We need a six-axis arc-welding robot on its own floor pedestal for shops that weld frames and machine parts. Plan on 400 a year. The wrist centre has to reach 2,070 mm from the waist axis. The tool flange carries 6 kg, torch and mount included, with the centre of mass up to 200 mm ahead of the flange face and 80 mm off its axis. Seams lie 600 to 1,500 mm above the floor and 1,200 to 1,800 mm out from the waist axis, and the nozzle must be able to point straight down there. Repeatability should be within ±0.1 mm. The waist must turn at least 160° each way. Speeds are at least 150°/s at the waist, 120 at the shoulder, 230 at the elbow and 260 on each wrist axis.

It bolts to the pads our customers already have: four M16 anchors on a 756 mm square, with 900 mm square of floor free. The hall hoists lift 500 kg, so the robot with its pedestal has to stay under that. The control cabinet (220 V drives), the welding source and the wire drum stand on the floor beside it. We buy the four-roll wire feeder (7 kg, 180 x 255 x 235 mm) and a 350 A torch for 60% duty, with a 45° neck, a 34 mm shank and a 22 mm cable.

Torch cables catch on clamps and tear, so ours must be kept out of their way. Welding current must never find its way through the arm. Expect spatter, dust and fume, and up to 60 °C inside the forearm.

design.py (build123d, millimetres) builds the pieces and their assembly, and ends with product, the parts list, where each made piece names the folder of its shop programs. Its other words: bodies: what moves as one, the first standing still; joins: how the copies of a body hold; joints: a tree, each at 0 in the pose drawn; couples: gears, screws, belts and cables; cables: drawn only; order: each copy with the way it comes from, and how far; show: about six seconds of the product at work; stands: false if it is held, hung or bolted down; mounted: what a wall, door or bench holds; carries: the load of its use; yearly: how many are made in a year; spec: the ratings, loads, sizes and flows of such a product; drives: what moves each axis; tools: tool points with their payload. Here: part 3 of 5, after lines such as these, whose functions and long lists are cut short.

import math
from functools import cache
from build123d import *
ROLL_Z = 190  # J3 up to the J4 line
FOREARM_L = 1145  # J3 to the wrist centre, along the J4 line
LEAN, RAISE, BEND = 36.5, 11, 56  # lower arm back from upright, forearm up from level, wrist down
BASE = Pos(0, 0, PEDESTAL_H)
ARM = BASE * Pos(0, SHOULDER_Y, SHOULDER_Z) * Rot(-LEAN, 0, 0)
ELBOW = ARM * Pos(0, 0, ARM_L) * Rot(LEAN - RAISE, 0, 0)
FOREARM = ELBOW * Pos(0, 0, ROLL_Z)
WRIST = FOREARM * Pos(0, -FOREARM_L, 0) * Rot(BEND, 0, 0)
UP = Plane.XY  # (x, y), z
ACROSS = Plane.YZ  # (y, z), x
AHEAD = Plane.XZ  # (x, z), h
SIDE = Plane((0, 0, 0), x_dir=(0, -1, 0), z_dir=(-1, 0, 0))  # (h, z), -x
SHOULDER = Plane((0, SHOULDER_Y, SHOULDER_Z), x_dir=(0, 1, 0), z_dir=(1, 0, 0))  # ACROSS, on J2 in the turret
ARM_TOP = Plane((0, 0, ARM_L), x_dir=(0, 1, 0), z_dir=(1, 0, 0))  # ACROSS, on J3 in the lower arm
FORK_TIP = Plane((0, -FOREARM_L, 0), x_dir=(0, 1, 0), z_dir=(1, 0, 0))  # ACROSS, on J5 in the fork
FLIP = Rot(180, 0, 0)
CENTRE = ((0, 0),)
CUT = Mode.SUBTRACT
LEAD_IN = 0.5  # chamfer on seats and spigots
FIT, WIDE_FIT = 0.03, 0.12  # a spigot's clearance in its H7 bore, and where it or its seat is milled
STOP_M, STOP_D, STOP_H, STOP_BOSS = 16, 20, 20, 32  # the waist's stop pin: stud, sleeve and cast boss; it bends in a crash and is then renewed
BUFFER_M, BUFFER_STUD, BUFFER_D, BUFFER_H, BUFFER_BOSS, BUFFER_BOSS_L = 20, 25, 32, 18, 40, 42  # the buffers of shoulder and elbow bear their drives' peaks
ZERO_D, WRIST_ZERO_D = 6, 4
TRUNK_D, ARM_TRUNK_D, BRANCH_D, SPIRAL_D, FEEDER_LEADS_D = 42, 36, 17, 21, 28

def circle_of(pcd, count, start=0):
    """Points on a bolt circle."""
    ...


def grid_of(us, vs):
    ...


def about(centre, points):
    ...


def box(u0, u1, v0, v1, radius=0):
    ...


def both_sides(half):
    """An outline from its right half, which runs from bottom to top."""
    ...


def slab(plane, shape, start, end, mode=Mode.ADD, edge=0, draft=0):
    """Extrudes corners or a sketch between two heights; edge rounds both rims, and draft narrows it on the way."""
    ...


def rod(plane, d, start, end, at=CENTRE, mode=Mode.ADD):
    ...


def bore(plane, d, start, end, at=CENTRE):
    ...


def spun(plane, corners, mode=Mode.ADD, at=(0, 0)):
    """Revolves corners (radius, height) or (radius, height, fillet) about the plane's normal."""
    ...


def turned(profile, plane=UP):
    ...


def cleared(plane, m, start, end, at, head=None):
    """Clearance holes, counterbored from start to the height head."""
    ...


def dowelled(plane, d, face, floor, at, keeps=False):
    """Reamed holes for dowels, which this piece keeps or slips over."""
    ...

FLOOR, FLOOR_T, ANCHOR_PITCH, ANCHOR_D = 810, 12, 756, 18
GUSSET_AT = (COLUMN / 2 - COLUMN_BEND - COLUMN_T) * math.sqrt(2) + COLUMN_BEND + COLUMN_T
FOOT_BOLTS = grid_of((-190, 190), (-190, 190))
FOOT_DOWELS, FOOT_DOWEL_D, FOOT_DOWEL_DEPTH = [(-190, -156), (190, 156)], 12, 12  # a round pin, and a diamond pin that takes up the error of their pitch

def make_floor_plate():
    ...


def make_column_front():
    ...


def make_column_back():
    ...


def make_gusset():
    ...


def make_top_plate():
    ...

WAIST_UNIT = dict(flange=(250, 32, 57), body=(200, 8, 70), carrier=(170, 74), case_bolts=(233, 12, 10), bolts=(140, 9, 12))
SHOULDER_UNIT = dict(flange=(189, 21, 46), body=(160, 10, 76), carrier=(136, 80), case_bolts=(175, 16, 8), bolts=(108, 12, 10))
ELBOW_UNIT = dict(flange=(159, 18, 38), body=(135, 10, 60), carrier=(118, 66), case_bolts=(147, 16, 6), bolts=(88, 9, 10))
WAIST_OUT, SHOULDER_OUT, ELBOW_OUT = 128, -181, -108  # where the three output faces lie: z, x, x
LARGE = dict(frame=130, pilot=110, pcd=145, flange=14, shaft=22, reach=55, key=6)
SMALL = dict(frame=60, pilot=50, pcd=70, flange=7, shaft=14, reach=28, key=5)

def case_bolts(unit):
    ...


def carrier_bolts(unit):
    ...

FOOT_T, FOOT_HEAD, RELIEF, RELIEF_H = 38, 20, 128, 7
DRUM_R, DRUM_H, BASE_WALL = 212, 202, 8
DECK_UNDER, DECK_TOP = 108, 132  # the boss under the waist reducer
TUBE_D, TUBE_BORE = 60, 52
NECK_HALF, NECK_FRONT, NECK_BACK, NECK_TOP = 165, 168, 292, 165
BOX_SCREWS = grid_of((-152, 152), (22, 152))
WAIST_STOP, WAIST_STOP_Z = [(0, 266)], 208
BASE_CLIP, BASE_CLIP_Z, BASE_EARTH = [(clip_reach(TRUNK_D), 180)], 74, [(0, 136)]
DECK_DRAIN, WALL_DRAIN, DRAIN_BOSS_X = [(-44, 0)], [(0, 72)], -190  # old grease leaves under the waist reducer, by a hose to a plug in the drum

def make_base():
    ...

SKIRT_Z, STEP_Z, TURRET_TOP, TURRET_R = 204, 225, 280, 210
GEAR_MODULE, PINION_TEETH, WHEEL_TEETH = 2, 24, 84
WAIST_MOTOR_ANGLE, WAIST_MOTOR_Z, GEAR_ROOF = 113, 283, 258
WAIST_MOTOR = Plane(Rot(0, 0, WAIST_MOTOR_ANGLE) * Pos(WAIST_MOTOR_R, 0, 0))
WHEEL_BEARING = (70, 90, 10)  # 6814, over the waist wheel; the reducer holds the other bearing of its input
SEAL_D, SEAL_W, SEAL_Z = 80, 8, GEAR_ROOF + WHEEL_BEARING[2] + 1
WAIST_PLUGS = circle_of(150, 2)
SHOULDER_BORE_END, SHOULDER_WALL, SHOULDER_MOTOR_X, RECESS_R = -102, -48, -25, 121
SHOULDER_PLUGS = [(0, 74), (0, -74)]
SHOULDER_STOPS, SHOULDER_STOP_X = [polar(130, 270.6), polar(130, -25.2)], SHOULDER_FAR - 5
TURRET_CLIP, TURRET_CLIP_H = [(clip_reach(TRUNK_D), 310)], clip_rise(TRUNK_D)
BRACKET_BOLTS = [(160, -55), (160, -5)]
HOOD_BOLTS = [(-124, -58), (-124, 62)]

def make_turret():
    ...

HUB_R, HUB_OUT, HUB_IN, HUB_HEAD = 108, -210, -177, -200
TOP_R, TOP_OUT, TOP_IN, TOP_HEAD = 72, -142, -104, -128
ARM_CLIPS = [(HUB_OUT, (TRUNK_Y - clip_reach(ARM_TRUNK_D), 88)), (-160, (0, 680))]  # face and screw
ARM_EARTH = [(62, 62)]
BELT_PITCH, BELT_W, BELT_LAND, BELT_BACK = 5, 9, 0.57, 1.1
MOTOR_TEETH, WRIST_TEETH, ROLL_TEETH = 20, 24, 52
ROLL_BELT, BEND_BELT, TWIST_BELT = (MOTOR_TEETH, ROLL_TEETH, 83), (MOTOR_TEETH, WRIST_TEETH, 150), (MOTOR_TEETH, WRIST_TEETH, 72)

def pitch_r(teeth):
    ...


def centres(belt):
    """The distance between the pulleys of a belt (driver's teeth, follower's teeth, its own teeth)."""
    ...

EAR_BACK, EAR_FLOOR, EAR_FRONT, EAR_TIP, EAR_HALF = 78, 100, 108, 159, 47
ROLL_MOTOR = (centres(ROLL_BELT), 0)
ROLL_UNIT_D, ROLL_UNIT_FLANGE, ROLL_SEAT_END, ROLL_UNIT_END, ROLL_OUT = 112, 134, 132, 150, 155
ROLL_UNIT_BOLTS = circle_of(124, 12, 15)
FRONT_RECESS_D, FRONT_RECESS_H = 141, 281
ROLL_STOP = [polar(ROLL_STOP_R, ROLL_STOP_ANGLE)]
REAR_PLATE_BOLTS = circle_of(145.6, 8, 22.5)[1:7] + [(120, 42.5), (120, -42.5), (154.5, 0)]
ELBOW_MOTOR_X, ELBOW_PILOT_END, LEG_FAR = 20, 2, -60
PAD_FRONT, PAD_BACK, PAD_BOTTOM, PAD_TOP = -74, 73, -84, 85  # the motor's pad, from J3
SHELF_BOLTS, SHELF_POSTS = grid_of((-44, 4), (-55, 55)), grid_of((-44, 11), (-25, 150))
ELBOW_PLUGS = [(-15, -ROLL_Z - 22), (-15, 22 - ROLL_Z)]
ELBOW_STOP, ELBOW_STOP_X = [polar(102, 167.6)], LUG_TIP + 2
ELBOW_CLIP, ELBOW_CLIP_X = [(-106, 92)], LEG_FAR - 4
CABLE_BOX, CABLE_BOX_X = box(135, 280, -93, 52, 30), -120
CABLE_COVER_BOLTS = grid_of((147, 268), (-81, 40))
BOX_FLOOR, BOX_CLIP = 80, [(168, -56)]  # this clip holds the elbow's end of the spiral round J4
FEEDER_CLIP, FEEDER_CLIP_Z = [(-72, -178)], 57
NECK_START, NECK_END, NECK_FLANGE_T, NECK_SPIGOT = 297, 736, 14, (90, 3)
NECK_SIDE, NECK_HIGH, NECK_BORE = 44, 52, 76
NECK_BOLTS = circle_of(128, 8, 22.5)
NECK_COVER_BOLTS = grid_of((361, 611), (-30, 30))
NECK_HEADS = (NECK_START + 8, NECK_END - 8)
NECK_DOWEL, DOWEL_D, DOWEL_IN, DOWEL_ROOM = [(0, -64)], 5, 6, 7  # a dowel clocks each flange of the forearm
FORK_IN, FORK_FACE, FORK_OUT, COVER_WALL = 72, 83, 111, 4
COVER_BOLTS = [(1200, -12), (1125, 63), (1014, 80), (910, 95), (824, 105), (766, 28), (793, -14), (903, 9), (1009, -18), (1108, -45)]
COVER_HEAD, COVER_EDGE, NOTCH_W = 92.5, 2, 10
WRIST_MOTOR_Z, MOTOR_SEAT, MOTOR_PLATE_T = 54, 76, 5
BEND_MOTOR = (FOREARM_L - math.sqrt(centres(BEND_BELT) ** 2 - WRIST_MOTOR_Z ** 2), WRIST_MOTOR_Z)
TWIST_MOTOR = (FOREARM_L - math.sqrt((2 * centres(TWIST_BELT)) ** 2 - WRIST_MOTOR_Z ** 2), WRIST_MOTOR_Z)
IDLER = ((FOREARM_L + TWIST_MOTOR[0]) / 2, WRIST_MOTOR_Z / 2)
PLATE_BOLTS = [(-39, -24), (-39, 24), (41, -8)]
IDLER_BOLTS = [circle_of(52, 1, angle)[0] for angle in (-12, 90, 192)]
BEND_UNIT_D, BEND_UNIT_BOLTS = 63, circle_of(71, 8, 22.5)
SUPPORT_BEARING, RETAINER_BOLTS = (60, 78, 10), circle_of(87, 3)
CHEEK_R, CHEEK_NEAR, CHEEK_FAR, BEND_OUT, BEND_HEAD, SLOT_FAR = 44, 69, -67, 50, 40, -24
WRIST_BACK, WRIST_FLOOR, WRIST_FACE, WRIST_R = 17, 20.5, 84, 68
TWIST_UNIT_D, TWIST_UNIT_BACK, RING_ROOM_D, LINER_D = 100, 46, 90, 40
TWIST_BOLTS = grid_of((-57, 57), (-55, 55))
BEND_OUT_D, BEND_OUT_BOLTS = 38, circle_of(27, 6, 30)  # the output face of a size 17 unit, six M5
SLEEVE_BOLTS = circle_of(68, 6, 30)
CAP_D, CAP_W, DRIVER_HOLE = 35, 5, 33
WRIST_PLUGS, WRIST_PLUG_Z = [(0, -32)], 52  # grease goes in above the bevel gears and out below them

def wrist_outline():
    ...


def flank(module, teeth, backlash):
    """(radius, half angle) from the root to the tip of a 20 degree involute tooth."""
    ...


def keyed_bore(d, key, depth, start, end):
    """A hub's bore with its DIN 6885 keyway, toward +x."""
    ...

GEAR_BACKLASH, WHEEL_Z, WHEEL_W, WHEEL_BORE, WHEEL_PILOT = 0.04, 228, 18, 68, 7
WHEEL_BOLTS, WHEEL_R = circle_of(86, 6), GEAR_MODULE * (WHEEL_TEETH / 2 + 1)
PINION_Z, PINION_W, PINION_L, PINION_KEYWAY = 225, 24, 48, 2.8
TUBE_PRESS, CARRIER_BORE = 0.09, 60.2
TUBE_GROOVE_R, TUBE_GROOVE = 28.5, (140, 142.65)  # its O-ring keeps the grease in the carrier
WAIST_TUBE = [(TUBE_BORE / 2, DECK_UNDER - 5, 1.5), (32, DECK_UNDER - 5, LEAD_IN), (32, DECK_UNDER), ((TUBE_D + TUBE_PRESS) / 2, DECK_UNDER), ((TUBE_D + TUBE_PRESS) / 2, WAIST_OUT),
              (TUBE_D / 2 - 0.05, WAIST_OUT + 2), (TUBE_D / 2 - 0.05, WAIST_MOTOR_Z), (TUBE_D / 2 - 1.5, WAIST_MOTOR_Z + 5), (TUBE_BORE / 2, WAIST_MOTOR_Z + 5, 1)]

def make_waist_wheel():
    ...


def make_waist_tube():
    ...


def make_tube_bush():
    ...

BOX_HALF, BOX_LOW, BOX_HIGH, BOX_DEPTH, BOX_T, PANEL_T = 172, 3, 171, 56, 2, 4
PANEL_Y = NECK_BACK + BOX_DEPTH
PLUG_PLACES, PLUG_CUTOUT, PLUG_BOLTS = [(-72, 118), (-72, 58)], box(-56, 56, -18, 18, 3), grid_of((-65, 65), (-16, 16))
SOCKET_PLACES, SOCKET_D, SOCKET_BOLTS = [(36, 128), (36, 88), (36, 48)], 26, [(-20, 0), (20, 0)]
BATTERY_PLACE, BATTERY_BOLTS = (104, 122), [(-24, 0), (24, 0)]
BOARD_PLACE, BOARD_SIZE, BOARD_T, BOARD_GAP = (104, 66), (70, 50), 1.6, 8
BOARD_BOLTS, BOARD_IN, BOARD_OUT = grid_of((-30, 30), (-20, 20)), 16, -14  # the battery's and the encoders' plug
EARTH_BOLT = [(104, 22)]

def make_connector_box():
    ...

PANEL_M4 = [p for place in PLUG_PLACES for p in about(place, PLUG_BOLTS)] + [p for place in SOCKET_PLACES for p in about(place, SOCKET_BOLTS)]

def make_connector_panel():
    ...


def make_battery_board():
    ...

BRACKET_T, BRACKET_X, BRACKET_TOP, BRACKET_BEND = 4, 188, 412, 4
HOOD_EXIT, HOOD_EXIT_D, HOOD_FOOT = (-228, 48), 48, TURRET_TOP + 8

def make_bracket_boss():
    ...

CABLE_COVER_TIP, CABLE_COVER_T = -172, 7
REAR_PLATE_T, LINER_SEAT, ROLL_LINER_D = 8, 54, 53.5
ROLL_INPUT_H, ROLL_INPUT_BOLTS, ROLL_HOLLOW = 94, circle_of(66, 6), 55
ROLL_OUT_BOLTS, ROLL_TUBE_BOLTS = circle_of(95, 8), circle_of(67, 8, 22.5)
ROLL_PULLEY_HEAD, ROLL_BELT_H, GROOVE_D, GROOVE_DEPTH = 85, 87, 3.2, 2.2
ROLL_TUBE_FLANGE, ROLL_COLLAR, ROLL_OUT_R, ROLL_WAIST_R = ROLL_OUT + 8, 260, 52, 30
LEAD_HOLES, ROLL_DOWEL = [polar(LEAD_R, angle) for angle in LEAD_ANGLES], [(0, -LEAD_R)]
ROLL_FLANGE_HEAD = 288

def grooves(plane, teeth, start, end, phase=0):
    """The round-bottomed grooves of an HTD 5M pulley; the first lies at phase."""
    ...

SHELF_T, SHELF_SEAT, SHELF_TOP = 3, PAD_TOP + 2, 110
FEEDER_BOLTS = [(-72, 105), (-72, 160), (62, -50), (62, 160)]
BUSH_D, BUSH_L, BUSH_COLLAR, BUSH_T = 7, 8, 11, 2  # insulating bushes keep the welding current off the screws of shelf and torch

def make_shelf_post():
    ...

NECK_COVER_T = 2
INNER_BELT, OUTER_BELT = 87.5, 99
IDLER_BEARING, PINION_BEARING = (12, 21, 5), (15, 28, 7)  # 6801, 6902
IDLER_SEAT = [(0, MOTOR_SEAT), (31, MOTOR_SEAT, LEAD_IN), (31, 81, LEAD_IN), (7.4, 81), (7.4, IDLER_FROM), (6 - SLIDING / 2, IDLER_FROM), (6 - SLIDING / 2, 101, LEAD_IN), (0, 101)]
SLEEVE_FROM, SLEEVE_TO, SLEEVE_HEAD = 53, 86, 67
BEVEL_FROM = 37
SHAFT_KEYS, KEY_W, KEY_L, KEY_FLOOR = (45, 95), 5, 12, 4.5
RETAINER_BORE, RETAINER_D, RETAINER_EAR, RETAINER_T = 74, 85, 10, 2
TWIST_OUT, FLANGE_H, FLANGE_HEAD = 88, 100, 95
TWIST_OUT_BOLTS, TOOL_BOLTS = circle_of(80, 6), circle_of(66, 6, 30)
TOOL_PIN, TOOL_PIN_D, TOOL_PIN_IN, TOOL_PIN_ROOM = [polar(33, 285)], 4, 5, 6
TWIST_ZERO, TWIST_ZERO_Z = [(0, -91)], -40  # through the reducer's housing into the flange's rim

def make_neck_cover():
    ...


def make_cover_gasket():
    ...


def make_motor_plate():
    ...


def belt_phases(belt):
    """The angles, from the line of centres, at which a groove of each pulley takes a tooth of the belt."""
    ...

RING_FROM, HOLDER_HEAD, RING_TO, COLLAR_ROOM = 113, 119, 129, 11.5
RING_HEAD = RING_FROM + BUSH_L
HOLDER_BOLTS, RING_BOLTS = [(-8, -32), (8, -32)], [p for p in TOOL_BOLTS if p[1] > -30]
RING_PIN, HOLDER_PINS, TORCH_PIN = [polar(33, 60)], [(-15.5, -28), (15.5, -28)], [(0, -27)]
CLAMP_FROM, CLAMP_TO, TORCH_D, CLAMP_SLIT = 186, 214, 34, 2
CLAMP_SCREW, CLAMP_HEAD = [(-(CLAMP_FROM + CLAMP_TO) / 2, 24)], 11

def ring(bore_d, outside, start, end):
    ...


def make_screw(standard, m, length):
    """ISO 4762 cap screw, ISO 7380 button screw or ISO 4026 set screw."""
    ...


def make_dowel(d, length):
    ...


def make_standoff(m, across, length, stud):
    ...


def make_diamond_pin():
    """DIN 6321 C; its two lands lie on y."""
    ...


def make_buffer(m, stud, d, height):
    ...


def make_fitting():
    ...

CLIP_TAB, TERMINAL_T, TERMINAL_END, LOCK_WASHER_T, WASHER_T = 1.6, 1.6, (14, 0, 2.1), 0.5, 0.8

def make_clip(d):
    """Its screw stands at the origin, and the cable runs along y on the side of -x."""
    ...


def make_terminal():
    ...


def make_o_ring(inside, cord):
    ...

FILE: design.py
def make_shaft_seal(track, outside, width):
    """Its lip faces down."""
    r, wall = track / 2, width / 4
    with BuildPart() as seal:
        turned([(outside / 2, 0), (outside / 2, width), (r + 0.75 * wall, width), (r, 1.5 * wall), (r + wall / 2, wall / 2), (r + 1.5 * wall, wall / 2), (r + 1.5 * wall, width - wall),
                (outside / 2 - wall, width - wall), (outside / 2 - wall, 0)])
    return seal.part


def make_end_cap():
    with BuildPart() as cap:
        turned([(0, 0), (CAP_D / 2, 0, LEAD_IN), (CAP_D / 2, CAP_W), (CAP_D / 2 - 2, CAP_W), (CAP_D / 2 - 2, 1.5), (0, 1.5)])
    return cap.part


def bearing_ring(size, outer):
    d, outside, width = size
    split = d + 0.32 * (outside - d)
    return ring(split + 0.5, outside, 0, width) if outer else ring(d, split, 0, width)


def open_bearing_ring(size, outer):
    """With the balls as a bead on the inner ring, and their track in the outer."""
    d, outside, width = size
    with BuildPart() as part:
        add(bearing_ring(size, outer))
        with Locations((0, 0, width / 2)):
            Torus(d / 2 + 0.2 * (outside - d), 0.25 * width + 0.05 * outer, mode=CUT if outer else Mode.ADD)
    return part.part


# ---------------------------------------------------------------- servo motors: body along +z, shaft along -z, plugs toward -y
LARGE_L, CAP_L, ROLL_MOTOR_L, WRIST_MOTOR_L = 180, 40, 108, 100
POWER_PLUG, ENCODER_PLUG = (0, -120, 93), (0, -82, 200)
O_RING_CORD, O_RING_GROOVE = 2, (1.55, 2.7)  # depth and width


def servo_body(frame, length, notch):
    half = frame["frame"] / 2
    side = [(half - notch, -half, 1), (half - notch, notch - half, notch / 4), (half, notch - half, 1)]
    slab(UP, both_sides(side + [(u, -v, r) for u, v, r in side[::-1]]), frame["flange"], length)
    slab(UP, box(-half, half, -half, half, half / 9), 0, frame["flange"])
    bore(UP, 9 if frame is LARGE else 5.5, 0, frame["flange"], circle_of(frame["pcd"], 4, 45))


def make_large_servo():
    r, (deep, wide) = (LARGE["pilot"] - FIT) / 2, O_RING_GROOVE
    with BuildPart() as motor:
        servo_body(LARGE, LARGE_L, 22)
        turned([(0, -6), (r, -6, LEAD_IN), (r, -1.5 - wide), (r - deep, -1.5 - wide), (r - deep, -1.5), (r, -1.5), (r, 0), (0, 0)])
        spun(UP, [(0, LARGE_L), (43, LARGE_L), (43, LARGE_L + CAP_L, 4), (0, LARGE_L + CAP_L)])  # encoder cap, with its ribs
        with BuildSketch() as ribs:
            with PolarLocations(43, 28):
                Rectangle(6, 4.5)
        slab(UP, ribs.sketch, LARGE_L + 5, LARGE_L + CAP_L, CUT)
        for (x, y, z), size, top in ((POWER_PLUG, 23, 96), (ENCODER_PLUG, 18, 62)):
            slab(AHEAD, box(-size, size, z - size, z + size, 3), 35, top)
            rod(AHEAD, 29, top, -y, [(x, z)])
        slab(AHEAD, box(-17, 17, 126, 162, 3), 60, 86)  # brake terminals
        bore(UP, 28.2, -6, 150)
    return motor.part


def small_servo(length, outlet=0):
    """With power and encoder sockets on its end, or with flying leads that leave its side at the height outlet."""
    with BuildPart() as motor:
        servo_body(SMALL, length, 10.5)
        rod(UP, SMALL["pilot"] - FIT, -3, 0)
        if outlet:
            slab(ACROSS, box(-5, 5, outlet - 8, outlet + 8, 4), -32, -29)
        else:
            rod(UP, 12, length, length + 3, [(-9, -14), (9, -14)])
        bore(UP, 17.2, -3, 80)
    return motor.part


def servo_shaft(frame, journal, depth, shoulder):
    r, key, tip = frame["shaft"] / 2, frame["key"], -frame["reach"]
    with BuildPart() as shaft:
        turned([(0, tip), (r, tip, LEAD_IN), (r, shoulder), (journal / 2, shoulder), (journal / 2, depth - 0.1), (0, depth - 0.1)])
        slab(ACROSS, box(-key / 2 + 0.01, key / 2 - 0.01, tip + 3, shoulder - 3, key / 2 - 0.1), r - 3, r + 0.4 * key)
        if frame is LARGE:
            bore(UP, 6, tip, tip + 20)  # M6
    return shaft.part


# ---------------------------------------------------------------- reducers; their teeth are not drawn
def cycloidal_case(unit):
    (flange, low, high), (body, start, end), (deep, wide) = unit["flange"], unit["body"], O_RING_GROOVE
    inner, r = unit["carrier"][0] / 2 + 0.1, (body - FIT) / 2
    with BuildPart() as case:
        turned([(inner, start), (r, start, 1), (r, low), (flange / 2, low, 1), (flange / 2, high, LEAD_IN), (r, high), (r, high + 4), (r - deep, high + 4),
                (r - deep, high + 4 + wide), (r, high + 4 + wide), (r, end, 1), (inner, end), (inner, high - 4), (inner + 3, high - 4), (inner + 3, low + 4), (inner, low + 4)])
        cleared(UP, unit["case_bolts"][2], low, high, case_bolts(unit))
    return case.part


DRAIN_RING = 8  # the O-ring round the grease outlet in a carrier's face


def cycloidal_carrier(unit, hole, through, drain=CENTRE):
    (d, length), (_, low, high), m = unit["carrier"], unit["flange"], unit["bolts"][2]
    with BuildPart() as carrier:
        turned([(0, 0), ((d - FIT) / 2, 0, 1), ((d - FIT) / 2, length - 6), (0, length - 6)])
        rod(UP, d + 6, low + 4.1, high - 4.1)  # the main bearings
        rod(UP, (d - hole) / 2 - 4, length - 6, length, circle_of((d + hole) / 2 - 2, 3))  # spur planets of the first stage
        bore(UP, hole, 30, length)
        if through:
            bore(UP, through, 0, 30)
            bore(UP, hole + 6, 30, 38)  # the input's bearing
        bore(UP, m, 0, 2 * m, carrier_bolts(unit))
        bore(UP, 6, 0, 30, drain)
        bore(UP, DRAIN_RING + 2 * O_RING_CORD + 0.6, 0, O_RING_GROOVE[0], drain)
    return carrier.part

def make_waist_input():
    top = WHEEL_Z - WAIST_OUT
    with BuildPart() as sleeve:
        turned([(31.5, 30.1), (51, 30.1), (51, 37.9), (48, 37.9), (48, top), ((WHEEL_BORE - FIT) / 2, top), ((WHEEL_BORE - FIT) / 2, top + 4, LEAD_IN), (31.5, top + 4)])
        bore(UP, 6, top - 15, top, WHEEL_BOLTS)
    return sleeve.part


INPUT_FLOOR = -70  # where the end screw of an input gear bears, from the motor's flange


def input_gear(tip):
    with BuildPart() as gear:
        turned([(3.3, -LARGE["reach"] - 1), (3.3, INPUT_FLOOR), (5.5, INPUT_FLOOR), (5.5, tip), (9, tip, LEAD_IN), (9, -61), (18, -60), (18, -10, 1), (0, -10), (0, -LARGE["reach"] - 1)])
        keyed_bore(LARGE["shaft"], LARGE["key"], PINION_KEYWAY, -LARGE["reach"] - 1, -10)
    return gear.part


def with_holes(profile, *holes):
    """A turned part of a bought unit, with holes (d, start, end, places)."""
    with BuildPart() as part:
        turned(profile)
        for hole in holes:
            bore(UP, *hole)
    return part.part


def make_roll_unit_housing():
    r = (ROLL_UNIT_D - FIT) / 2
    return with_holes([(31.1, 98), (ROLL_UNIT_FLANGE / 2, 98, LEAD_IN), (ROLL_UNIT_FLANGE / 2, EAR_FRONT), (r, EAR_FRONT), (r, ROLL_UNIT_END, 1), (52.1, ROLL_UNIT_END), (52.1, 138), (31.1, 138)],
                      (4.5, 98, EAR_FRONT, ROLL_UNIT_BOLTS))


def make_roll_unit_output():
    return with_holes([(31.1, 138.1), (52, 138.1), (52, ROLL_OUT, LEAD_IN), (32, ROLL_OUT), (32, ROLL_OUT - 3), (31.1, ROLL_OUT - 3)], (4, ROLL_OUT - 10, ROLL_OUT, ROLL_OUT_BOLTS))


def make_roll_unit_input():
    r = ROLL_HOLLOW / 2
    return with_holes([(r, 91.5), (29, 91.5), (29, ROLL_INPUT_H), (37, ROLL_INPUT_H), (37, 97.9), (31, 97.9), (31, 150), (r, 150)], (3, ROLL_INPUT_H, 97.9, ROLL_INPUT_BOLTS))


def make_bend_unit_housing():
    r = (BEND_UNIT_D - FIT) / 2
    return with_holes([(7.6, 85), (13, 85), (13, 88), (39.5, 88, LEAD_IN), (39.5, FORK_FACE), (r, FORK_FACE), (r, 54, 1), (24.1, 54), (24.1, 66), (7.6, 66)], (4.5, FORK_FACE, 88, BEND_UNIT_BOLTS))


def make_bend_unit_output():
    return with_holes([(0, BEND_OUT), ((BEND_OUT_D - FIT) / 2, BEND_OUT, LEAD_IN), ((BEND_OUT_D - FIT) / 2, BEND_OUT + 3), (24, BEND_OUT + 3), (24, 65.9), (0, 65.9)], (5, BEND_OUT, BEND_OUT + 11, BEND_OUT_BOLTS))


def make_bend_unit_input():
    with BuildPart() as shaft:
        turned([(0, 66), (7.5, 66), (7.5, 104, LEAD_IN), (0, 104)])
        slab(ACROSS, box(-2.49, 2.49, 89, 101, 2.4), 4.5, 9.5)
    return shaft.part


def make_twist_unit_housing():
    r = (TWIST_UNIT_D - FIT) / 2
    with BuildPart() as housing:
        slab(UP, wrist_outline(), WRIST_FACE, WRIST_FACE + 10, edge=1.5)
        turned([(0, TWIST_UNIT_BACK), (r, TWIST_UNIT_BACK, 1), (r, WRIST_FACE), (54, WRIST_FACE), (54, WRIST_FACE + 12, 1), (0, WRIST_FACE + 12)])
        turned_out = [(0, 40), (24.1, 40), (24.1, 72), (46.6, 72), (46.6, 100), (0, 100)]
        spun(UP, turned_out, CUT)
        cleared(UP, 5, WRIST_FACE + 10, WRIST_FACE, TWIST_BOLTS, WRIST_FACE + 5)
        bore(AHEAD, WRIST_ZERO_D, -TWIST_ZERO_Z, WRIST_R + 1, [(0, -TWIST_ZERO[0][1])])
    return housing.part


def make_twist_unit_output():
    return with_holes([(24.1, 72.1), (46.5, 72.1), (46.5, TWIST_OUT), (28, TWIST_OUT), (28, TWIST_OUT - 3), (24.1, TWIST_OUT - 3)], (4, TWIST_OUT - 10, TWIST_OUT, TWIST_OUT_BOLTS))


BEVEL_MODULE, BEVEL_PINION, BEVEL_WHEEL, BEVEL_W, BEVEL_BACK = 1.5, 36, 54, 8, 36
BEVEL_BOLTS = circle_of(53, 6)


def make_twist_unit_input():
    return with_holes([(20.5, BEVEL_BACK - 2), (22, BEVEL_BACK - 2), (22, BEVEL_BACK), (30, BEVEL_BACK), (30, 45.9), (24, 45.9), (24, 84), (20.5, 84)], (3, BEVEL_BACK, 44, BEVEL_BOLTS))


# ---------------------------------------------------------------- bevel gears, belts and pulleys
def bevel_teeth(teeth, mate, behind):
    """A straight bevel gear with its apex at the origin; behind is its section from the heel round to the toe."""
    cone = math.atan2(teeth, mate)
    reach = BEVEL_MODULE * math.hypot(teeth, mate) / 2
    spur = teeth / math.cos(cone)
    side = [(r - BEVEL_MODULE * spur / 2, r * a) for r, a in flank(BEVEL_MODULE, spur, 0.2)]
    side = [(side[0][0] - 0.5, side[0][1]), *side[1:]]

    def place(out, along):
        share = along / reach
        return ((reach * math.sin(cone) + out * math.cos(cone)) * share, (reach * math.cos(cone) - out * math.sin(cone)) * share)

    def section(along):
        corners = side + [(out, -half) for out, half in side[::-1]]
        return Face(Wire.make_polygon([(place(out, along)[0], half * along / reach, place(out, along)[1]) for out, half in corners]))

    root = -1.25 * BEVEL_MODULE
    spun(UP, [place(root, reach - BEVEL_W - 0.3), place(root, reach + 0.3), *behind])
    with BuildPart() as tooth:
        loft([section(reach - BEVEL_W), section(reach)], ruled=True)
    with PolarLocations(0, teeth):
        add(tooth.part)


def make_bevel_pinion():
    with BuildPart() as gear:
        bevel_teeth(BEVEL_PINION, BEVEL_WHEEL, [(22, 44), (9.5, 44), (9.5, SLEEVE_FROM), (0, SLEEVE_FROM), (0, BEVEL_FROM), (18, BEVEL_FROM)])
        keyed_bore(15, KEY_W, 2.3, 30, 44)
        bore(UP, 15, 44, SLEEVE_FROM)
        slab(UP, box(0, 9.8, -KEY_W / 2, KEY_W / 2), 44, SLEEVE_FROM, CUT)
    return gear.part


def make_bevel_wheel():
    with BuildPart() as gear:
        bevel_teeth(BEVEL_WHEEL, BEVEL_PINION, [(36, BEVEL_BACK), (22 + FIT, BEVEL_BACK), (22 + FIT, 29), (30.5, 29), (30.5, 26)])
        cleared(UP, 3, 29, BEVEL_BACK, BEVEL_BOLTS)
    return gear.part


PULLEY_FLANGES = (-5.6, 5)


def make_pulley(teeth, bore_d, flanges=PULLEY_FLANGES, nose=0):
    """With its teeth about z = 0, its hub below, a keyway at +x and a set screw at +y."""
    r = pitch_r(teeth) - BELT_LAND
    with BuildPart() as pulley:
        rod(UP, 2 * r, -5, 5)
        grooves(UP, teeth, -5, 5)
        for z in flanges:
            rod(UP, 2 * r + 5, z, z + 0.6)
        rod(UP, bore_d + 7, -13, -5.6)
        if nose:
            spun(UP, box(nose / 2, r, -13, -12), CUT)
        keyed_bore(bore_d, KEY_W, 2.3, -13, 6)
        bore(AHEAD, 4, 0, -r - 1)  # M4
    return pulley.part


def make_belt(belt):
    """Round its driver at the origin and its follower on +x."""
    r1, r2, c = pitch_r(belt[0]), pitch_r(belt[1]), centres(belt)
    top, run = math.radians(belt_phases(belt)[0]), math.sqrt(c * c - (r2 - r1) ** 2)

    def point(s, out):
        if s > run + r2 * top:  # the lower half mirrors the upper
            u, v = point(2 * (run + r2 * top) - s, out)
            return u, -v
        x, r, angle, along = (0, r1, top - s / r1, 0) if s < 0 else (0, r1, top, s) if s < run else (c, r2, top - (s - run) / r2, 0)
        return x + (r + out) * math.cos(angle) + along * math.sin(top), (r + out) * math.sin(angle) - along * math.cos(top)

    tooth = [(-1.45, -BELT_LAND + 0.05), (-0.8, -2.3), (0.8, -2.3), (1.45, -BELT_LAND + 0.05)]
    with BuildPart() as loop:
        with BuildSketch() as shape:
            with BuildLine():
                a, b = point(0, BELT_BACK), point(run, BELT_BACK)
                Line(a, b)
                ThreePointArc(b, (c + r2 + BELT_BACK, 0), (b[0], -b[1]))
                Line((b[0], -b[1]), (a[0], -a[1]))
                ThreePointArc((a[0], -a[1]), (-r1 - BELT_BACK, 0), a)
            make_face()
            Polygon(*[point(k * BELT_PITCH + u, out) for k in range(belt[2]) for u, out in tooth][::-1], align=None, mode=CUT)
        slab(UP, shape.sketch, -BELT_W / 2, BELT_W / 2)
    return loop.part


# ---------------------------------------------------------------- on the rear panel
SIGNAL_PINS = [(2.5, grid_of(range(-44, 45, 8), (-9, -3, 3, 9))[1:-1])]
POWER_PINS = [(4, grid_of((-44, -27, -10), (-10, 0, 10))), (2.5, grid_of((6, 13, 23, 30, 40, 47), (-9, -3, 3, 9)))]


def make_harness_socket(pins):
    """Size 24 B bulkhead housing with its insert; outside is +z."""
    with BuildPart() as socket:
        slab(UP, box(-70, 70, -21.5, 21.5, 4), 0, 4)
        slab(UP, box(-59, 59, -19, 19, 5), 4, 28)
        slab(UP, box(-55, 55, -17, 17, 3), -14, 0)
        slab(UP, box(-55, 55, -16, 16, 3), 14, 28, CUT)
        for d, places in pins:
            rod(UP, d, 14, 23, places)
        cleared(UP, 4, 0, 4, PLUG_BOLTS)
    return socket.part


def make_round_socket(outside, mouth):
    with BuildPart() as socket:
        slab(UP, box(-26, 26, -16, 16, 10), 0, 4)
        turned([(0, -22), (SOCKET_D / 2, -22, 1), (SOCKET_D / 2, 4), (outside / 2, 4), (outside / 2, 22, 1), (mouth / 2, 22), (mouth / 2, 6), (0, 6)])
        cleared(UP, 4, 0, 4, SOCKET_BOLTS)
    return socket.part


CELL_D, CELL_L, CELL_AT = 14.5, 50.5, [(0, 10)]


def make_battery_holder():
    with BuildPart() as holder:
        slab(UP, box(-29, 29, -6, 6, 3), 0, 3)
        slab(UP, box(-9, 9, -29, 29, 2), 0, 12.5)
        bore(AHEAD, CELL_D, -CELL_L / 2, CELL_L / 2, CELL_AT)
        cleared(UP, 3, 0, 3, BATTERY_BOLTS)
    return holder.part


def make_battery():
    with BuildPart() as cell:
        rod(AHEAD, CELL_D, -CELL_L / 2, CELL_L / 2, CELL_AT)
    return cell.part


def make_grommet():
    with BuildPart() as plug:
        turned([(0, -2), (14, -2), (14, -8), (16, -8), (18, -6), (18, -4.5), (17, -4.5), (17, 0), (19, 0), (19, 1.5, 1), (0, 1.5)])
    return plug.part


# ---------------------------------------------------------------- wire feeder, about J3
FEEDER_FAR, FEEDER_NEAR, FEEDER_FRONT, FEEDER_BACK, FEEDER_TOP = -84, 96, -62, 191, 342
FEEDER_SHOULDER = (41, 29)
FEEDER_HINGES = (-10, 125)
# Current, gas and control come in by angled plugs that face forward, between the case and the plane in which the lower arm swings
FEEDER_PLUGS, FEEDER_PLUG_X, FEEDER_PLUG_Y = [(263, 24), (290, 14), (236, 14)], FEEDER_FAR - 14, (-64, -40)  # height and diameter of each


def make_feeder():
    (run, drop), hinge = FEEDER_SHOULDER, feeder_hinge()
    with BuildPart() as case:
        slab(AHEAD, [(FEEDER_FAR, SHELF_TOP), (FEEDER_NEAR, SHELF_TOP), (FEEDER_NEAR, FEEDER_TOP - drop), (FEEDER_NEAR - run, FEEDER_TOP), (FEEDER_FAR + run, FEEDER_TOP),
                     (FEEDER_FAR, FEEDER_TOP - drop)], -FEEDER_BACK, -FEEDER_FRONT, edge=1)
        rod(AHEAD, 40, -FEEDER_FRONT, 2 - FEEDER_FRONT, [(0, ROLL_Z)])  # torch connector
        rod(AHEAD, 22, -FEEDER_BACK - 12, -FEEDER_BACK, [(0, ROLL_Z)])  # wire inlet; the conduit from the wire drum is left out
        for z, d in FEEDER_PLUGS:
            rod(AHEAD, d, -FEEDER_PLUG_Y[0], -FEEDER_PLUG_Y[1], [(FEEDER_PLUG_X, z)])
            rod(ACROSS, d - 4, FEEDER_PLUG_X, FEEDER_FAR, [(FEEDER_PLUG_Y[1] - 11, z)])
        slab(ACROSS, box(56, 88, 116, 161, 2), FEEDER_NEAR - 1, FEEDER_NEAR + 2)  # the door's catch
        slab(ACROSS, box(65, 79, 130, 150, 1), FEEDER_NEAR - 4, FEEDER_NEAR + 2, CUT)
        bore(UP, 6, SHELF_TOP, SHELF_TOP + 12, FEEDER_BOLTS)  # M6
        bore(UP, 24, SHELF_TOP, SHELF_TOP + 15, SHELF_POSTS)  # 8 of air round the heads of the shelf's screws
        slope = Rot(0, math.degrees(math.atan2(drop, run)), 0)
        with Locations(*[Pos(FEEDER_NEAR - run / 2, y, FEEDER_TOP - drop / 2) * slope for y in FEEDER_HINGES]):
            add(hinge)
    return case.part


def feeder_hinge():
    with BuildPart() as hinge:
        slab(UP, box(-22, 20, -19, 19, 4), -1, 4)
        rod(AHEAD, 10, -18, 18, [(-5, 7)])
        rod(UP, 7, 4, 7, grid_of((-17, 11), (-11, 11)))
    return hinge.part


# ---------------------------------------------------------------- welding torch, along J6
TORCH_SHANK, TORCH_BODY, TORCH_SLEEVE, TORCH_CLAMP, TORCH_NECK = 166, 234, 280, 318, 348
NECK_D, NECK_VERTEX, NECK_RADIUS, NECK_ANGLE = 15, 410, 95, 45
NOZZLE_FROM, NOZZLE_TO, STICK_OUT = 58, 149, 4
NOZZLE = Plane((0, -NECK_VERTEX, 0), x_dir=(1, 0, 0), z_dir=(0, -math.cos(math.radians(NECK_ANGLE)), -math.sin(math.radians(NECK_ANGLE))))


def make_torch_shank():
    with BuildPart() as shank:
        turned([(0, TORCH_SHANK), (TORCH_D / 2 - 0.02, TORCH_SHANK, 2), (TORCH_D / 2 - 0.02, CLAMP_TO), (19, CLAMP_TO), (19, CLAMP_TO + 7, 1), (16, CLAMP_TO + 7), (16, CLAMP_TO + 10),
                (19, CLAMP_TO + 10), (19, TORCH_BODY, 1), (0, TORCH_BODY)], AHEAD)
        slab(AHEAD, box(-7, 7, -33, -14, 2), CLAMP_TO, CLAMP_TO + 12)  # locating lug
        dowelled(AHEAD, DOWEL_D, CLAMP_TO, CLAMP_TO + DOWEL_ROOM, TORCH_PIN)
    return shank.part


def make_torch_body():
    with BuildPart() as body:
        slab(AHEAD, both_sides([(13, -19), (19, -13), (19, 13), (13, 19)]), TORCH_BODY, TORCH_SLEEVE)
    return body.part


def make_torch_sleeve():
    with BuildPart() as sleeve:
        turned([(0, TORCH_SLEEVE), (20, TORCH_SLEEVE, 1), (20, 296, 2), (16, 296), (16, 299), (18, 299), (18, 308, 3), (13, 310), (13, TORCH_CLAMP), (0, TORCH_CLAMP)], AHEAD)
    return sleeve.part


def make_torch_clamp():
    with BuildPart() as clamp:
        slab(AHEAD, box(-13, 13, -22, 13, 2), TORCH_CLAMP, TORCH_NECK - 3)
        bore(ACROSS, 5, 10, 13, [(-TORCH_CLAMP - 7, -15), (-TORCH_NECK + 10, -15)])
    return clamp.part


def make_torch_neck():
    with BuildPart() as neck:
        with BuildLine() as way:
            FilletPolyline((0, 3 - TORCH_NECK, 0), NOZZLE.origin, NOZZLE.from_local_coords((0, 0, NOZZLE_FROM)), radius=NECK_RADIUS)
        with BuildSketch(AHEAD.offset(TORCH_NECK - 3)):
            Circle(NECK_D / 2)
        sweep(path=way.line)
    return neck.part


def make_tip_holder():
    with BuildPart() as holder:
        turned([(0, NOZZLE_FROM), (9.5, NOZZLE_FROM, 1), (9.5, NOZZLE_FROM + 12), (5, NOZZLE_FROM + 12), (5, 122), (3, 124), (3, NOZZLE_TO - 2, 1), (0.6, NOZZLE_TO - 2),
                (0.6, NOZZLE_TO + STICK_OUT), (0, NOZZLE_TO + STICK_OUT)], NOZZLE)
    return holder.part


def make_nozzle():
    with BuildPart() as nozzle:
        turned([(5, NOZZLE_FROM + 12), (9.5, NOZZLE_FROM + 12), (9.5, 108), (8.5, 109), (9.5, 110), (9.5, 128), (7.5, NOZZLE_TO), (6.5, NOZZLE_TO), (8, 126), (8, 113), (5, 105)], NOZZLE)
    return nozzle.part


# ================================================================ where everything sits
def on(frame, plane, height=0, at=(0, 0), turn=0, flip=False):
    """A place on a plane of a link, with its z along the plane's normal, or against it."""
    return frame * Location(plane) * Pos(*at, height) * Rot(0, 0, turn) * (FLIP if flip else Pos())


def each(frame, plane, height, points, flip=False):
    return [on(frame, plane, height, at, flip=flip) for at in points]


def belt_places(plane, belt, driver, follower):
    """In the forearm: the belt, its driver and its follower, each turned so that the teeth mesh."""
    angle = math.degrees(math.atan2(follower[1] - driver[1], follower[0] - driver[0]))
    first, second = belt_phases(belt)
    return on(FOREARM, plane, 0, driver, angle), on(FOREARM, plane, 0, driver, angle + first), on(FOREARM, plane, 0, follower, angle + second)


def lift(height):
    return Pos(0, 0, height)


WAIST_REDUCER = on(BASE, UP, WAIST_OUT)
WAIST_SERVO = on(BASE, WAIST_MOTOR, WAIST_MOTOR_Z, turn=90)
WAIST_ROTOR = on(BASE, WAIST_MOTOR, turn=180 / PINION_TEETH)
WAIST_WHEEL = on(BASE, UP, turn=WAIST_MOTOR_ANGLE)
SHOULDER_CASE, SHOULDER_CARRIER = on(BASE, SHOULDER, SHOULDER_OUT), on(ARM, ACROSS, SHOULDER_OUT)
SHOULDER_SERVO = on(BASE, SHOULDER, SHOULDER_MOTOR_X, turn=90)
ELBOW_CASE, ELBOW_CARRIER = on(ELBOW, ACROSS, ELBOW_OUT), on(ARM, ARM_TOP, ELBOW_OUT)
ELBOW_SERVO = on(ELBOW, ACROSS, ELBOW_MOTOR_X)
ROLL_REDUCER, TWIST_REDUCER = on(FOREARM, AHEAD), on(WRIST, AHEAD)
WRIST_CENTRE = (FOREARM_L, 0)
ROLL_RUN, ROLL_ROTOR, _ = belt_places(AHEAD, ROLL_BELT, ROLL_MOTOR, (0, 0))
BEND_RUN, BEND_ROTOR, BEND_INPUT = belt_places(SIDE, BEND_BELT, BEND_MOTOR, WRIST_CENTRE)
INNER_RUN, TWIST_ROTOR, _ = belt_places(SIDE, TWIST_BELT, TWIST_MOTOR, IDLER)
OUTER_RUN, _, TWIST_PINION = belt_places(SIDE, TWIST_BELT, IDLER, WRIST_CENTRE)
ROLL_SERVO = on(FOREARM, AHEAD, EAR_FRONT, ROLL_MOTOR)
BEND_SERVO, TWIST_SERVO = on(FOREARM, SIDE, -MOTOR_SEAT, BEND_MOTOR), on(FOREARM, SIDE, MOTOR_SEAT, TWIST_MOTOR, flip=True)
IDLER_AXIS, SLEEVE_AXIS = on(FOREARM, SIDE, 0, IDLER), on(WRIST, SIDE)
PINION_TURN = BEND + math.degrees(math.atan2(-IDLER[1], FOREARM_L - IDLER[0])) + belt_phases(TWIST_BELT)[1]
TWIST_INPUT = on(WRIST, AHEAD, turn=180 + (180 - PINION_TURN * BEVEL_PINION) / BEVEL_WHEEL)
MOTOR_PULLEYS = [ROLL_ROTOR * lift(ROLL_BELT_H) * FLIP, BEND_ROTOR * lift(-OUTER_BELT) * FLIP, TWIST_ROTOR * lift(INNER_BELT) * FLIP]
WRIST_PULLEYS = [BEND_INPUT * lift(-OUTER_BELT) * FLIP, TWIST_PINION * lift(OUTER_BELT)]
PANEL_OUT, PANEL_IN = -PANEL_Y - PANEL_T, -PANEL_Y
BOARD = on(BASE, AHEAD, PANEL_IN + BOARD_GAP, BOARD_PLACE)
STANDOFF_L = BOX_DEPTH - BOX_T
BUFFERS = [*each(BASE, SHOULDER, SHOULDER_STOP_X, SHOULDER_STOPS, True), *each(ELBOW, ACROSS, ELBOW_STOP_X, ELBOW_STOP, True)]
DIAMOND_PIN = on(BASE, UP, -FOOT_DOWEL_DEPTH, FOOT_DOWELS[1], math.degrees(math.atan2(*FOOT_DOWELS[1][::-1])))  # its lands lie across the line of the two pins
# Each dowel, after the piece that keeps it
DOWELS = [("Roll tube", on(FOREARM, AHEAD, FRONT_RECESS_H - DOWEL_IN, ROLL_DOWEL[0])), ("Roll flange", on(FOREARM, AHEAD, NECK_START - DOWEL_IN, NECK_DOWEL[0])),
          ("Fork", on(FOREARM, AHEAD, NECK_END - DOWEL_IN, NECK_DOWEL[0])), ("Torch holder", on(WRIST, AHEAD, CLAMP_TO - DOWEL_IN, TORCH_PIN[0]))]
TOOL_DOWELS = [(piece, on(WRIST, AHEAD, face - TOOL_PIN_IN, at)) for piece, face, places in (("Tool flange", FLANGE_H, TOOL_PIN), ("Torch ring", RING_FROM, RING_PIN), ("Torch holder", RING_TO, HOLDER_PINS))
               for at in places]
TUBE_BUSHES = [on(BASE, UP, WAIST_TUBE[0][1], flip=True), on(BASE, UP, WAIST_TUBE[-1][1])]
DRAIN_RINGS = [on(carrier, UP, O_RING_GROOVE[0] / 2, at[0]) for carrier, at in ((WAIST_REDUCER, DECK_DRAIN), (SHOULDER_CARRIER, CENTRE), (ELBOW_CARRIER, CENTRE))]
DRAIN_FITTINGS = [on(BASE, UP, DECK_UNDER, DECK_DRAIN[0], flip=True), on(BASE, ACROSS, DRAIN_BOSS_X, WALL_DRAIN[0])]
TRUNK_CLIPS = [on(BASE, UP, BASE_CLIP_Z, BASE_CLIP[0], flip=True), on(BASE, AHEAD, TURRET_CLIP_H, TURRET_CLIP[0], flip=True)]
ARM_TRUNK_CLIPS = [on(ARM, ACROSS, face, at, 180, True) for face, at in ARM_CLIPS]
BRANCH_CLIP = on(ELBOW, ACROSS, ELBOW_CLIP_X, ELBOW_CLIP[0], 230, True)
SPIRAL_CLIP, FEEDER_LEADS_CLIP = on(FOREARM, SIDE, BOX_FLOOR, BOX_CLIP[0], -90), on(FOREARM, UP, FEEDER_CLIP_Z, FEEDER_CLIP[0])
EARTHS = [on(BASE, AHEAD, PANEL_IN, EARTH_BOLT[0], 180), on(BASE, AHEAD, -NECK_BACK, BASE_EARTH[0], 270, True), on(ARM, ACROSS, HUB_OUT, ARM_EARTH[0], 90, True)]
SHELF_BUSHES, TORCH_BUSHES = each(ELBOW, UP, SHELF_TOP, SHELF_POSTS), each(WRIST, AHEAD, RING_HEAD, RING_BOLTS)
SIDES = ((-1, True), (1, False))  # near and far, on SIDE
PLATE_WASHERS = [at for (s, flip), motor in zip(SIDES, (BEND_MOTOR, TWIST_MOTOR)) for at in each(FOREARM, SIDE, s * (MOTOR_SEAT + MOTOR_PLATE_T), about(motor, PLATE_BOLTS), flip)]
IDLER_WASHERS = each(IDLER_AXIS, UP, MOTOR_SEAT + MOTOR_PLATE_T, IDLER_BOLTS)
CAP, BUTTON, GRUB = "ISO4762", "ISO7380", "ISO4026"


def over(places, height):
    return [place * lift(height) for place in places]


def case_screws(case, unit):
    return each(case, UP, unit["flange"][1], case_bolts(unit), True)


def servo_screws(servo, frame):
    return each(servo, UP, frame["flange"], circle_of(frame["pcd"], 4, 45))


def set_screw(pulley, shaft):
    return [pulley * Pos(0, shaft / 2 + 5, 0) * Rot(-90, 0, 0)]


def case_ring(case, unit):
    return case * lift(unit["flange"][2] + 4 + O_RING_GROOVE[1] / 2)


def o_ring_bore(spigot):
    return round(spigot - 2 * O_RING_GROOVE[0], 1)


# Name: body, standard, thread, length, places. Cap screws are of class 12.9.
# All but the earth screws are set with thread locker, which the joins don't list
SCREWS = {
    "Foot screw": ("base", CAP, 16, 40, each(BASE, UP, FOOT_HEAD, FOOT_BOLTS)),
    "Waist carrier screw": ("base", CAP, 12, 40, each(BASE, UP, DECK_UNDER, carrier_bolts(WAIST_UNIT), True)),
    "Panel screw": ("base", BUTTON, 5, 12, each(BASE, AHEAD, PANEL_OUT, BOX_SCREWS, True)),
    "Socket screw": ("base", BUTTON, 4, 8, each(BASE, AHEAD, PANEL_OUT - 4, PANEL_M4, True)),
    "Earth screw": ("base", CAP, 4, 6, over(EARTHS[:2], TERMINAL_T + LOCK_WASHER_T)),
    "Drain plug": ("base", GRUB, 8, 10, each(BASE, ACROSS, 1 - DRUM_R, WALL_DRAIN, True)),
    "Base clip screw": ("base", CAP, 6, 10, over(TRUNK_CLIPS[:1], CLIP_TAB)),
    "Battery screw": ("base", CAP, 3, 6, each(BASE, AHEAD, PANEL_IN + 3, about(BATTERY_PLACE, BATTERY_BOLTS))),
    "Board screw": ("base", CAP, 3, 6, each(BOARD, UP, BOARD_T, BOARD_BOLTS)),
    "Waist case screw": ("turret", CAP, 10, 40, case_screws(WAIST_REDUCER, WAIST_UNIT)),
    "Waist motor screw": ("turret", CAP, 8, 25, servo_screws(WAIST_SERVO, LARGE)),
    "Waist grease plug": ("turret", GRUB, 8, 10, each(BASE, UP, TURRET_TOP, WAIST_PLUGS)),
    "Bracket screw": ("turret", CAP, 6, 14, each(BASE, UP, TURRET_TOP + BRACKET_T, BRACKET_BOLTS)),
    "Hood screw": ("turret", CAP, 6, 18, each(BASE, UP, HOOD_FOOT, HOOD_BOLTS)),
    "Turret clip screw": ("turret", CAP, 6, 10, over(TRUNK_CLIPS[1:], CLIP_TAB)),
    "Shoulder case screw": ("turret", CAP, 8, 40, case_screws(SHOULDER_CASE, SHOULDER_UNIT)),
    "Shoulder motor screw": ("turret", CAP, 8, 25, servo_screws(SHOULDER_SERVO, LARGE)),
    "Shoulder grease plug": ("turret", GRUB, 8, 10, each(BASE, SHOULDER, SHOULDER_MOTOR_X, SHOULDER_PLUGS)),
    "Wheel screw": ("waist wheel", CAP, 6, 30, each(WAIST_WHEEL, UP, WHEEL_Z + WHEEL_W, WHEEL_BOLTS)),
    "Waist end screw": ("waist rotor", CAP, 6, 20, [WAIST_ROTOR * lift(PINION_Z - 3) * FLIP]),
    "Shoulder end screw": ("shoulder rotor", CAP, 6, 30, [SHOULDER_SERVO * lift(INPUT_FLOOR) * FLIP]),
    "Shoulder carrier screw": ("lower arm", CAP, 10, 35, each(ARM, ACROSS, HUB_HEAD, carrier_bolts(SHOULDER_UNIT), True)),
    "Elbow carrier screw": ("lower arm", CAP, 10, 35, each(ARM, ARM_TOP, TOP_HEAD, carrier_bolts(ELBOW_UNIT), True)),
    "Arm clip screw": ("lower arm", CAP, 6, 10, over(ARM_TRUNK_CLIPS, CLIP_TAB)),
    "Arm earth screw": ("lower arm", CAP, 4, 8, over(EARTHS[2:], TERMINAL_T + LOCK_WASHER_T)),
    "Arm grease plug": ("lower arm", GRUB, 8, 10, [on(ARM, ACROSS, HUB_HEAD, flip=True), on(ARM, ARM_TOP, TOP_HEAD, flip=True)]),
    "Elbow end screw": ("elbow rotor", CAP, 6, 30, [ELBOW_SERVO * lift(INPUT_FLOOR) * FLIP]),
    "Elbow case screw": ("elbow", CAP, 6, 30, case_screws(ELBOW_CASE, ELBOW_UNIT)),
    "Elbow motor screw": ("elbow", CAP, 8, 25, servo_screws(ELBOW_SERVO, LARGE)),
    "Elbow grease plug": ("elbow", GRUB, 8, 10, each(FOREARM, AHEAD, -PAD_BACK, ELBOW_PLUGS, True)),
    "Elbow clip screw": ("elbow", CAP, 6, 10, over([BRANCH_CLIP, SPIRAL_CLIP, FEEDER_LEADS_CLIP], CLIP_TAB)),
    "Roll reducer screw": ("elbow", CAP, 4, 20, each(FOREARM, AHEAD, EAR_FRONT - 10, ROLL_UNIT_BOLTS, True)),
    "Roll motor screw": ("elbow", CAP, 5, 20, servo_screws(ROLL_SERVO, SMALL)),
    "Rear plate screw": ("elbow", BUTTON, 4, 16, each(FOREARM, AHEAD, EAR_BACK - REAR_PLATE_T, REAR_PLATE_BOLTS, True)),  # low heads, 6 from the insulated feeder
    "Cable cover screw": ("elbow", CAP, 4, 16, each(FOREARM, SIDE, CABLE_COVER_T - CABLE_BOX_X, CABLE_COVER_BOLTS)),
    "Shelf bracket screw": ("elbow", CAP, 6, 12, each(ELBOW, UP, SHELF_SEAT + SHELF_T, SHELF_BOLTS)),
    "Shelf screw": ("elbow", CAP, 4, 35, over(SHELF_BUSHES, BUSH_T + WASHER_T)),
    "Feeder screw": ("elbow", BUTTON, 6, 12, each(ELBOW, UP, SHELF_TOP - SHELF_T, FEEDER_BOLTS, True)),

    "Roll rotor set screw": ("roll rotor", GRUB, 4, 5, set_screw(MOTOR_PULLEYS[0], SMALL["shaft"])),
    "Roll pulley screw": ("roll input", CAP, 3, 12, each(FOREARM, AHEAD, ROLL_PULLEY_HEAD, ROLL_INPUT_BOLTS, True)),
    "Roll tube screw": ("forearm", CAP, 4, 16, each(FOREARM, AHEAD, ROLL_TUBE_FLANGE, ROLL_OUT_BOLTS)),
    "Roll flange screw": ("forearm", CAP, 5, 16, each(FOREARM, AHEAD, ROLL_FLANGE_HEAD, ROLL_TUBE_BOLTS)),
    "Roll stop screw": ("forearm", CAP, 5, 12, each(FOREARM, AHEAD, FRONT_RECESS_H + 2, ROLL_STOP, True)),
    "Neck rear screw": ("forearm", CAP, 5, 20, each(FOREARM, AHEAD, NECK_HEADS[0], NECK_BOLTS)),
    "Neck front screw": ("forearm", CAP, 5, 20, each(FOREARM, AHEAD, NECK_HEADS[1], NECK_BOLTS, True)),
    "Neck cover screw": ("forearm", BUTTON, 4, 10, [at for s, flip in SIDES for at in each(FOREARM, SIDE, s * (NECK_SIDE + NECK_COVER_T), NECK_COVER_BOLTS, flip)]),
    "Bend motor screw": ("forearm", CAP, 5, 12, servo_screws(BEND_SERVO, SMALL)),
    "Twist motor screw": ("forearm", CAP, 5, 12, servo_screws(TWIST_SERVO, SMALL)),
    "Motor plate screw": ("forearm", CAP, 4, 12, over(PLATE_WASHERS, WASHER_T)),
    "Idler seat screw": ("forearm", CAP, 4, 12, over(IDLER_WASHERS, WASHER_T)),
    "Idler end screw": ("forearm", BUTTON, 5, 10, [IDLER_AXIS * lift(IDLER_SEAT[-1][1] + 1)]),
    "Bend reducer screw": ("forearm", CAP, 4, 16, each(FOREARM, FORK_TIP, FORK_FACE + 5, BEND_UNIT_BOLTS)),
    "Retainer screw": ("forearm", BUTTON, 4, 10, each(FOREARM, FORK_TIP, -FORK_FACE - RETAINER_T, RETAINER_BOLTS, True)),
    "Side cover screw": ("forearm", CAP, 4, 16, [at for s, flip in SIDES for at in each(FOREARM, SIDE, s * COVER_HEAD, COVER_BOLTS, flip)]),
    "Bend rotor set screw": ("bend rotor", GRUB, 4, 5, set_screw(MOTOR_PULLEYS[1], SMALL["shaft"])),
    "Bend input set screw": ("bend input", GRUB, 4, 5, set_screw(WRIST_PULLEYS[0], PINION_BEARING[0])),
    "Twist rotor set screw": ("twist rotor", GRUB, 4, 5, set_screw(MOTOR_PULLEYS[2], SMALL["shaft"])),
    "Pinion set screw": ("twist pinion", GRUB, 4, 5, set_screw(WRIST_PULLEYS[1], PINION_BEARING[0])),
    "Bend output screw": ("wrist", CAP, 5, 20, each(WRIST, ACROSS, BEND_HEAD, BEND_OUT_BOLTS, True)),
    "Sleeve screw": ("wrist", CAP, 4, 12, each(SLEEVE_AXIS, UP, SLEEVE_HEAD, SLEEVE_BOLTS)),
    "Twist reducer screw": ("wrist", CAP, 5, 14, each(WRIST, AHEAD, WRIST_FACE + 5, TWIST_BOLTS)),
    "Wrist grease plug": ("wrist", GRUB, 6, 6, [on(WRIST, UP, side * WRIST_PLUG_Z, WRIST_PLUGS[0], flip=flip) for side, flip in SIDES]),
    "Bevel wheel screw": ("twist input", CAP, 3, 12, each(TWIST_INPUT, UP, BEVEL_BACK - 7, BEVEL_BOLTS, True)),
    "Tool flange screw": ("flange", CAP, 4, 16, each(WRIST, AHEAD, FLANGE_HEAD, TWIST_OUT_BOLTS)),
    "Torch ring screw": ("flange", CAP, 4, 30, over(TORCH_BUSHES, BUSH_T + WASHER_T)),
    "Holder screw": ("flange", CAP, 5, 20, each(WRIST, AHEAD, HOLDER_HEAD, HOLDER_BOLTS, True)),
    "Clamp screw": ("flange", CAP, 6, 30, each(WRIST, ACROSS, CLAMP_HEAD, CLAMP_SCREW)),
}


def screws(name):
    _, standard, m, length, places = SCREWS[name]
    return [(place, make_screw(standard, m, length)) for place in places]


if __name__ == "__main__":
    large_servo, large_shaft, small_shaft = make_large_servo(), servo_shaft(LARGE, 28, 150, -10), servo_shaft(SMALL, 17, 80, -5.9)
    wrist_servo, motor_pulley, tube_bush = small_servo(WRIST_MOTOR_L), make_pulley(MOTOR_TEETH, SMALL["shaft"]), make_tube_bush()
    motor_ring, twist_belt = make_o_ring(o_ring_bore(LARGE["pilot"]), O_RING_CORD), make_belt(TWIST_BELT)
    gusset, boss, post, gasket, neck_cover, motor_plate = make_gusset(), make_bracket_boss(), make_shelf_post(), make_cover_gasket(), make_neck_cover(), make_motor_plate()
    assembly = Compound(children=[
        Pos() * make_floor_plate(),  # Floor plate-1
        lift(FLOOR_T) * make_column_front(),  # Column front-1
        lift(FLOOR_T) * make_column_back(),  # Column back-1
        *[Rot(0, 0, 45 + 90 * k) * Pos(GUSSET_AT, 0, FLOOR_T) * gusset for k in range(4)],  # Gusset
        BASE * make_top_plate(),  # Top plate-1
        on(BASE, UP, -FOOT_DOWEL_DEPTH, FOOT_DOWELS[0]) * make_dowel(FOOT_DOWEL_D, 2 * FOOT_DOWEL_DEPTH),  # Foot dowel-1
        DIAMOND_PIN * make_diamond_pin(),  # Diamond pin-1
        *[at * make_dowel(DOWEL_D, 2 * DOWEL_IN) for _, at in DOWELS],  # Dowel
        *[at * make_dowel(TOOL_PIN_D, 2 * TOOL_PIN_IN) for _, at in TOOL_DOWELS],  # Tool dowel
        BASE * make_base(),  # Base-1
        BASE * make_waist_tube(),  # Waist tube-1
        *[at * tube_bush for at in TUBE_BUSHES],  # Tube bush
        *[at * make_fitting() for at in DRAIN_FITTINGS],  # Drain fitting
        *[at * make_o_ring(DRAIN_RING, O_RING_CORD) for at in DRAIN_RINGS],  # Drain O-ring
        BASE * lift(sum(TUBE_GROOVE) / 2) * make_o_ring(2 * TUBE_GROOVE_R, O_RING_CORD),  # Tube O-ring-1
        *[at * make_clip(TRUNK_D) for at in TRUNK_CLIPS],  # Harness clip
        *[at * make_clip(ARM_TRUNK_D) for at in ARM_TRUNK_CLIPS],  # Arm clip
        BRANCH_CLIP * make_clip(BRANCH_D),  # Lead clip-1
        SPIRAL_CLIP * make_clip(SPIRAL_D),  # Spiral clip-1
        FEEDER_LEADS_CLIP * make_clip(FEEDER_LEADS_D),  # Feeder clip-1
        *[at * make_terminal() for at in EARTHS],  # Earth terminal
        *[at * ring(4.3, 8, 0, LOCK_WASHER_T) for at in over(EARTHS, TERMINAL_T)],  # Lock washer
        on(BASE, UP, WAIST_STOP_Z, WAIST_STOP[0]) * make_buffer(STOP_M, STOP_H, STOP_D, STOP_H),  # Waist stop pin-1
        *[at * make_buffer(BUFFER_M, BUFFER_STUD, BUFFER_D, BUFFER_H) for at in BUFFERS],  # Stop buffer
        BASE * make_connector_box(),  # Connector box-1
        *[at * make_standoff(5, 8, STANDOFF_L, 10) for at in each(BASE, AHEAD, -NECK_BACK - BOX_T, BOX_SCREWS, True)],  # Box standoff
        BASE * make_connector_panel(),  # Connector panel-1
        on(BASE, AHEAD, PANEL_OUT, PLUG_PLACES[0], flip=True) * make_harness_socket(POWER_PINS),  # Power socket-1
        on(BASE, AHEAD, PANEL_OUT, PLUG_PLACES[1], flip=True) * make_harness_socket(SIGNAL_PINS),  # Harness socket-1
        on(BASE, AHEAD, PANEL_OUT, SOCKET_PLACES[0], flip=True) * make_round_socket(30, 13),  # Current socket-1
        on(BASE, AHEAD, PANEL_OUT, SOCKET_PLACES[1], flip=True) * make_round_socket(18, 8),  # Gas socket-1
        on(BASE, AHEAD, PANEL_OUT, SOCKET_PLACES[2], flip=True) * make_round_socket(26, 20),  # Control socket-1
        on(BASE, AHEAD, PANEL_IN, BATTERY_PLACE) * make_battery_holder(),  # Battery holder-1
        on(BASE, AHEAD, PANEL_IN, BATTERY_PLACE) * make_battery(),  # Battery-1
        *[at * make_standoff(3, 5.5, BOARD_GAP, PANEL_T) for at in each(BOARD, UP, -BOARD_GAP, BOARD_BOLTS)],  # Board standoff
        BOARD * make_battery_board(),  # Battery board-1
        WAIST_REDUCER * cycloidal_carrier(WAIST_UNIT, 96.2, CARRIER_BORE, DECK_DRAIN),  # Waist reducer carrier-1
        WAIST_REDUCER * cycloidal_case(WAIST_UNIT),  # Waist reducer case-1
        WAIST_WHEEL * lift(WAIST_OUT) * make_waist_input(),  # Waist reducer input-1
        case_ring(WAIST_REDUCER, WAIST_UNIT) * make_o_ring(o_ring_bore(WAIST_UNIT["body"][0]), O_RING_CORD),  # Waist O-ring-1
        WAIST_WHEEL * lift(WHEEL_Z) * make_waist_wheel(),  # Waist wheel-1
        BASE * lift(GEAR_ROOF) * open_bearing_ring(WHEEL_BEARING, False),  # Wheel bearing inner-1
        BASE * lift(GEAR_ROOF) * open_bearing_ring(WHEEL_BEARING, True),  # Wheel bearing outer-1
        BASE * make_turret(),  # Turret-1
        BASE * lift(SEAL_Z) * make_shaft_seal(TUBE_D - 0.1, SEAL_D, SEAL_W),  # Waist seal-1
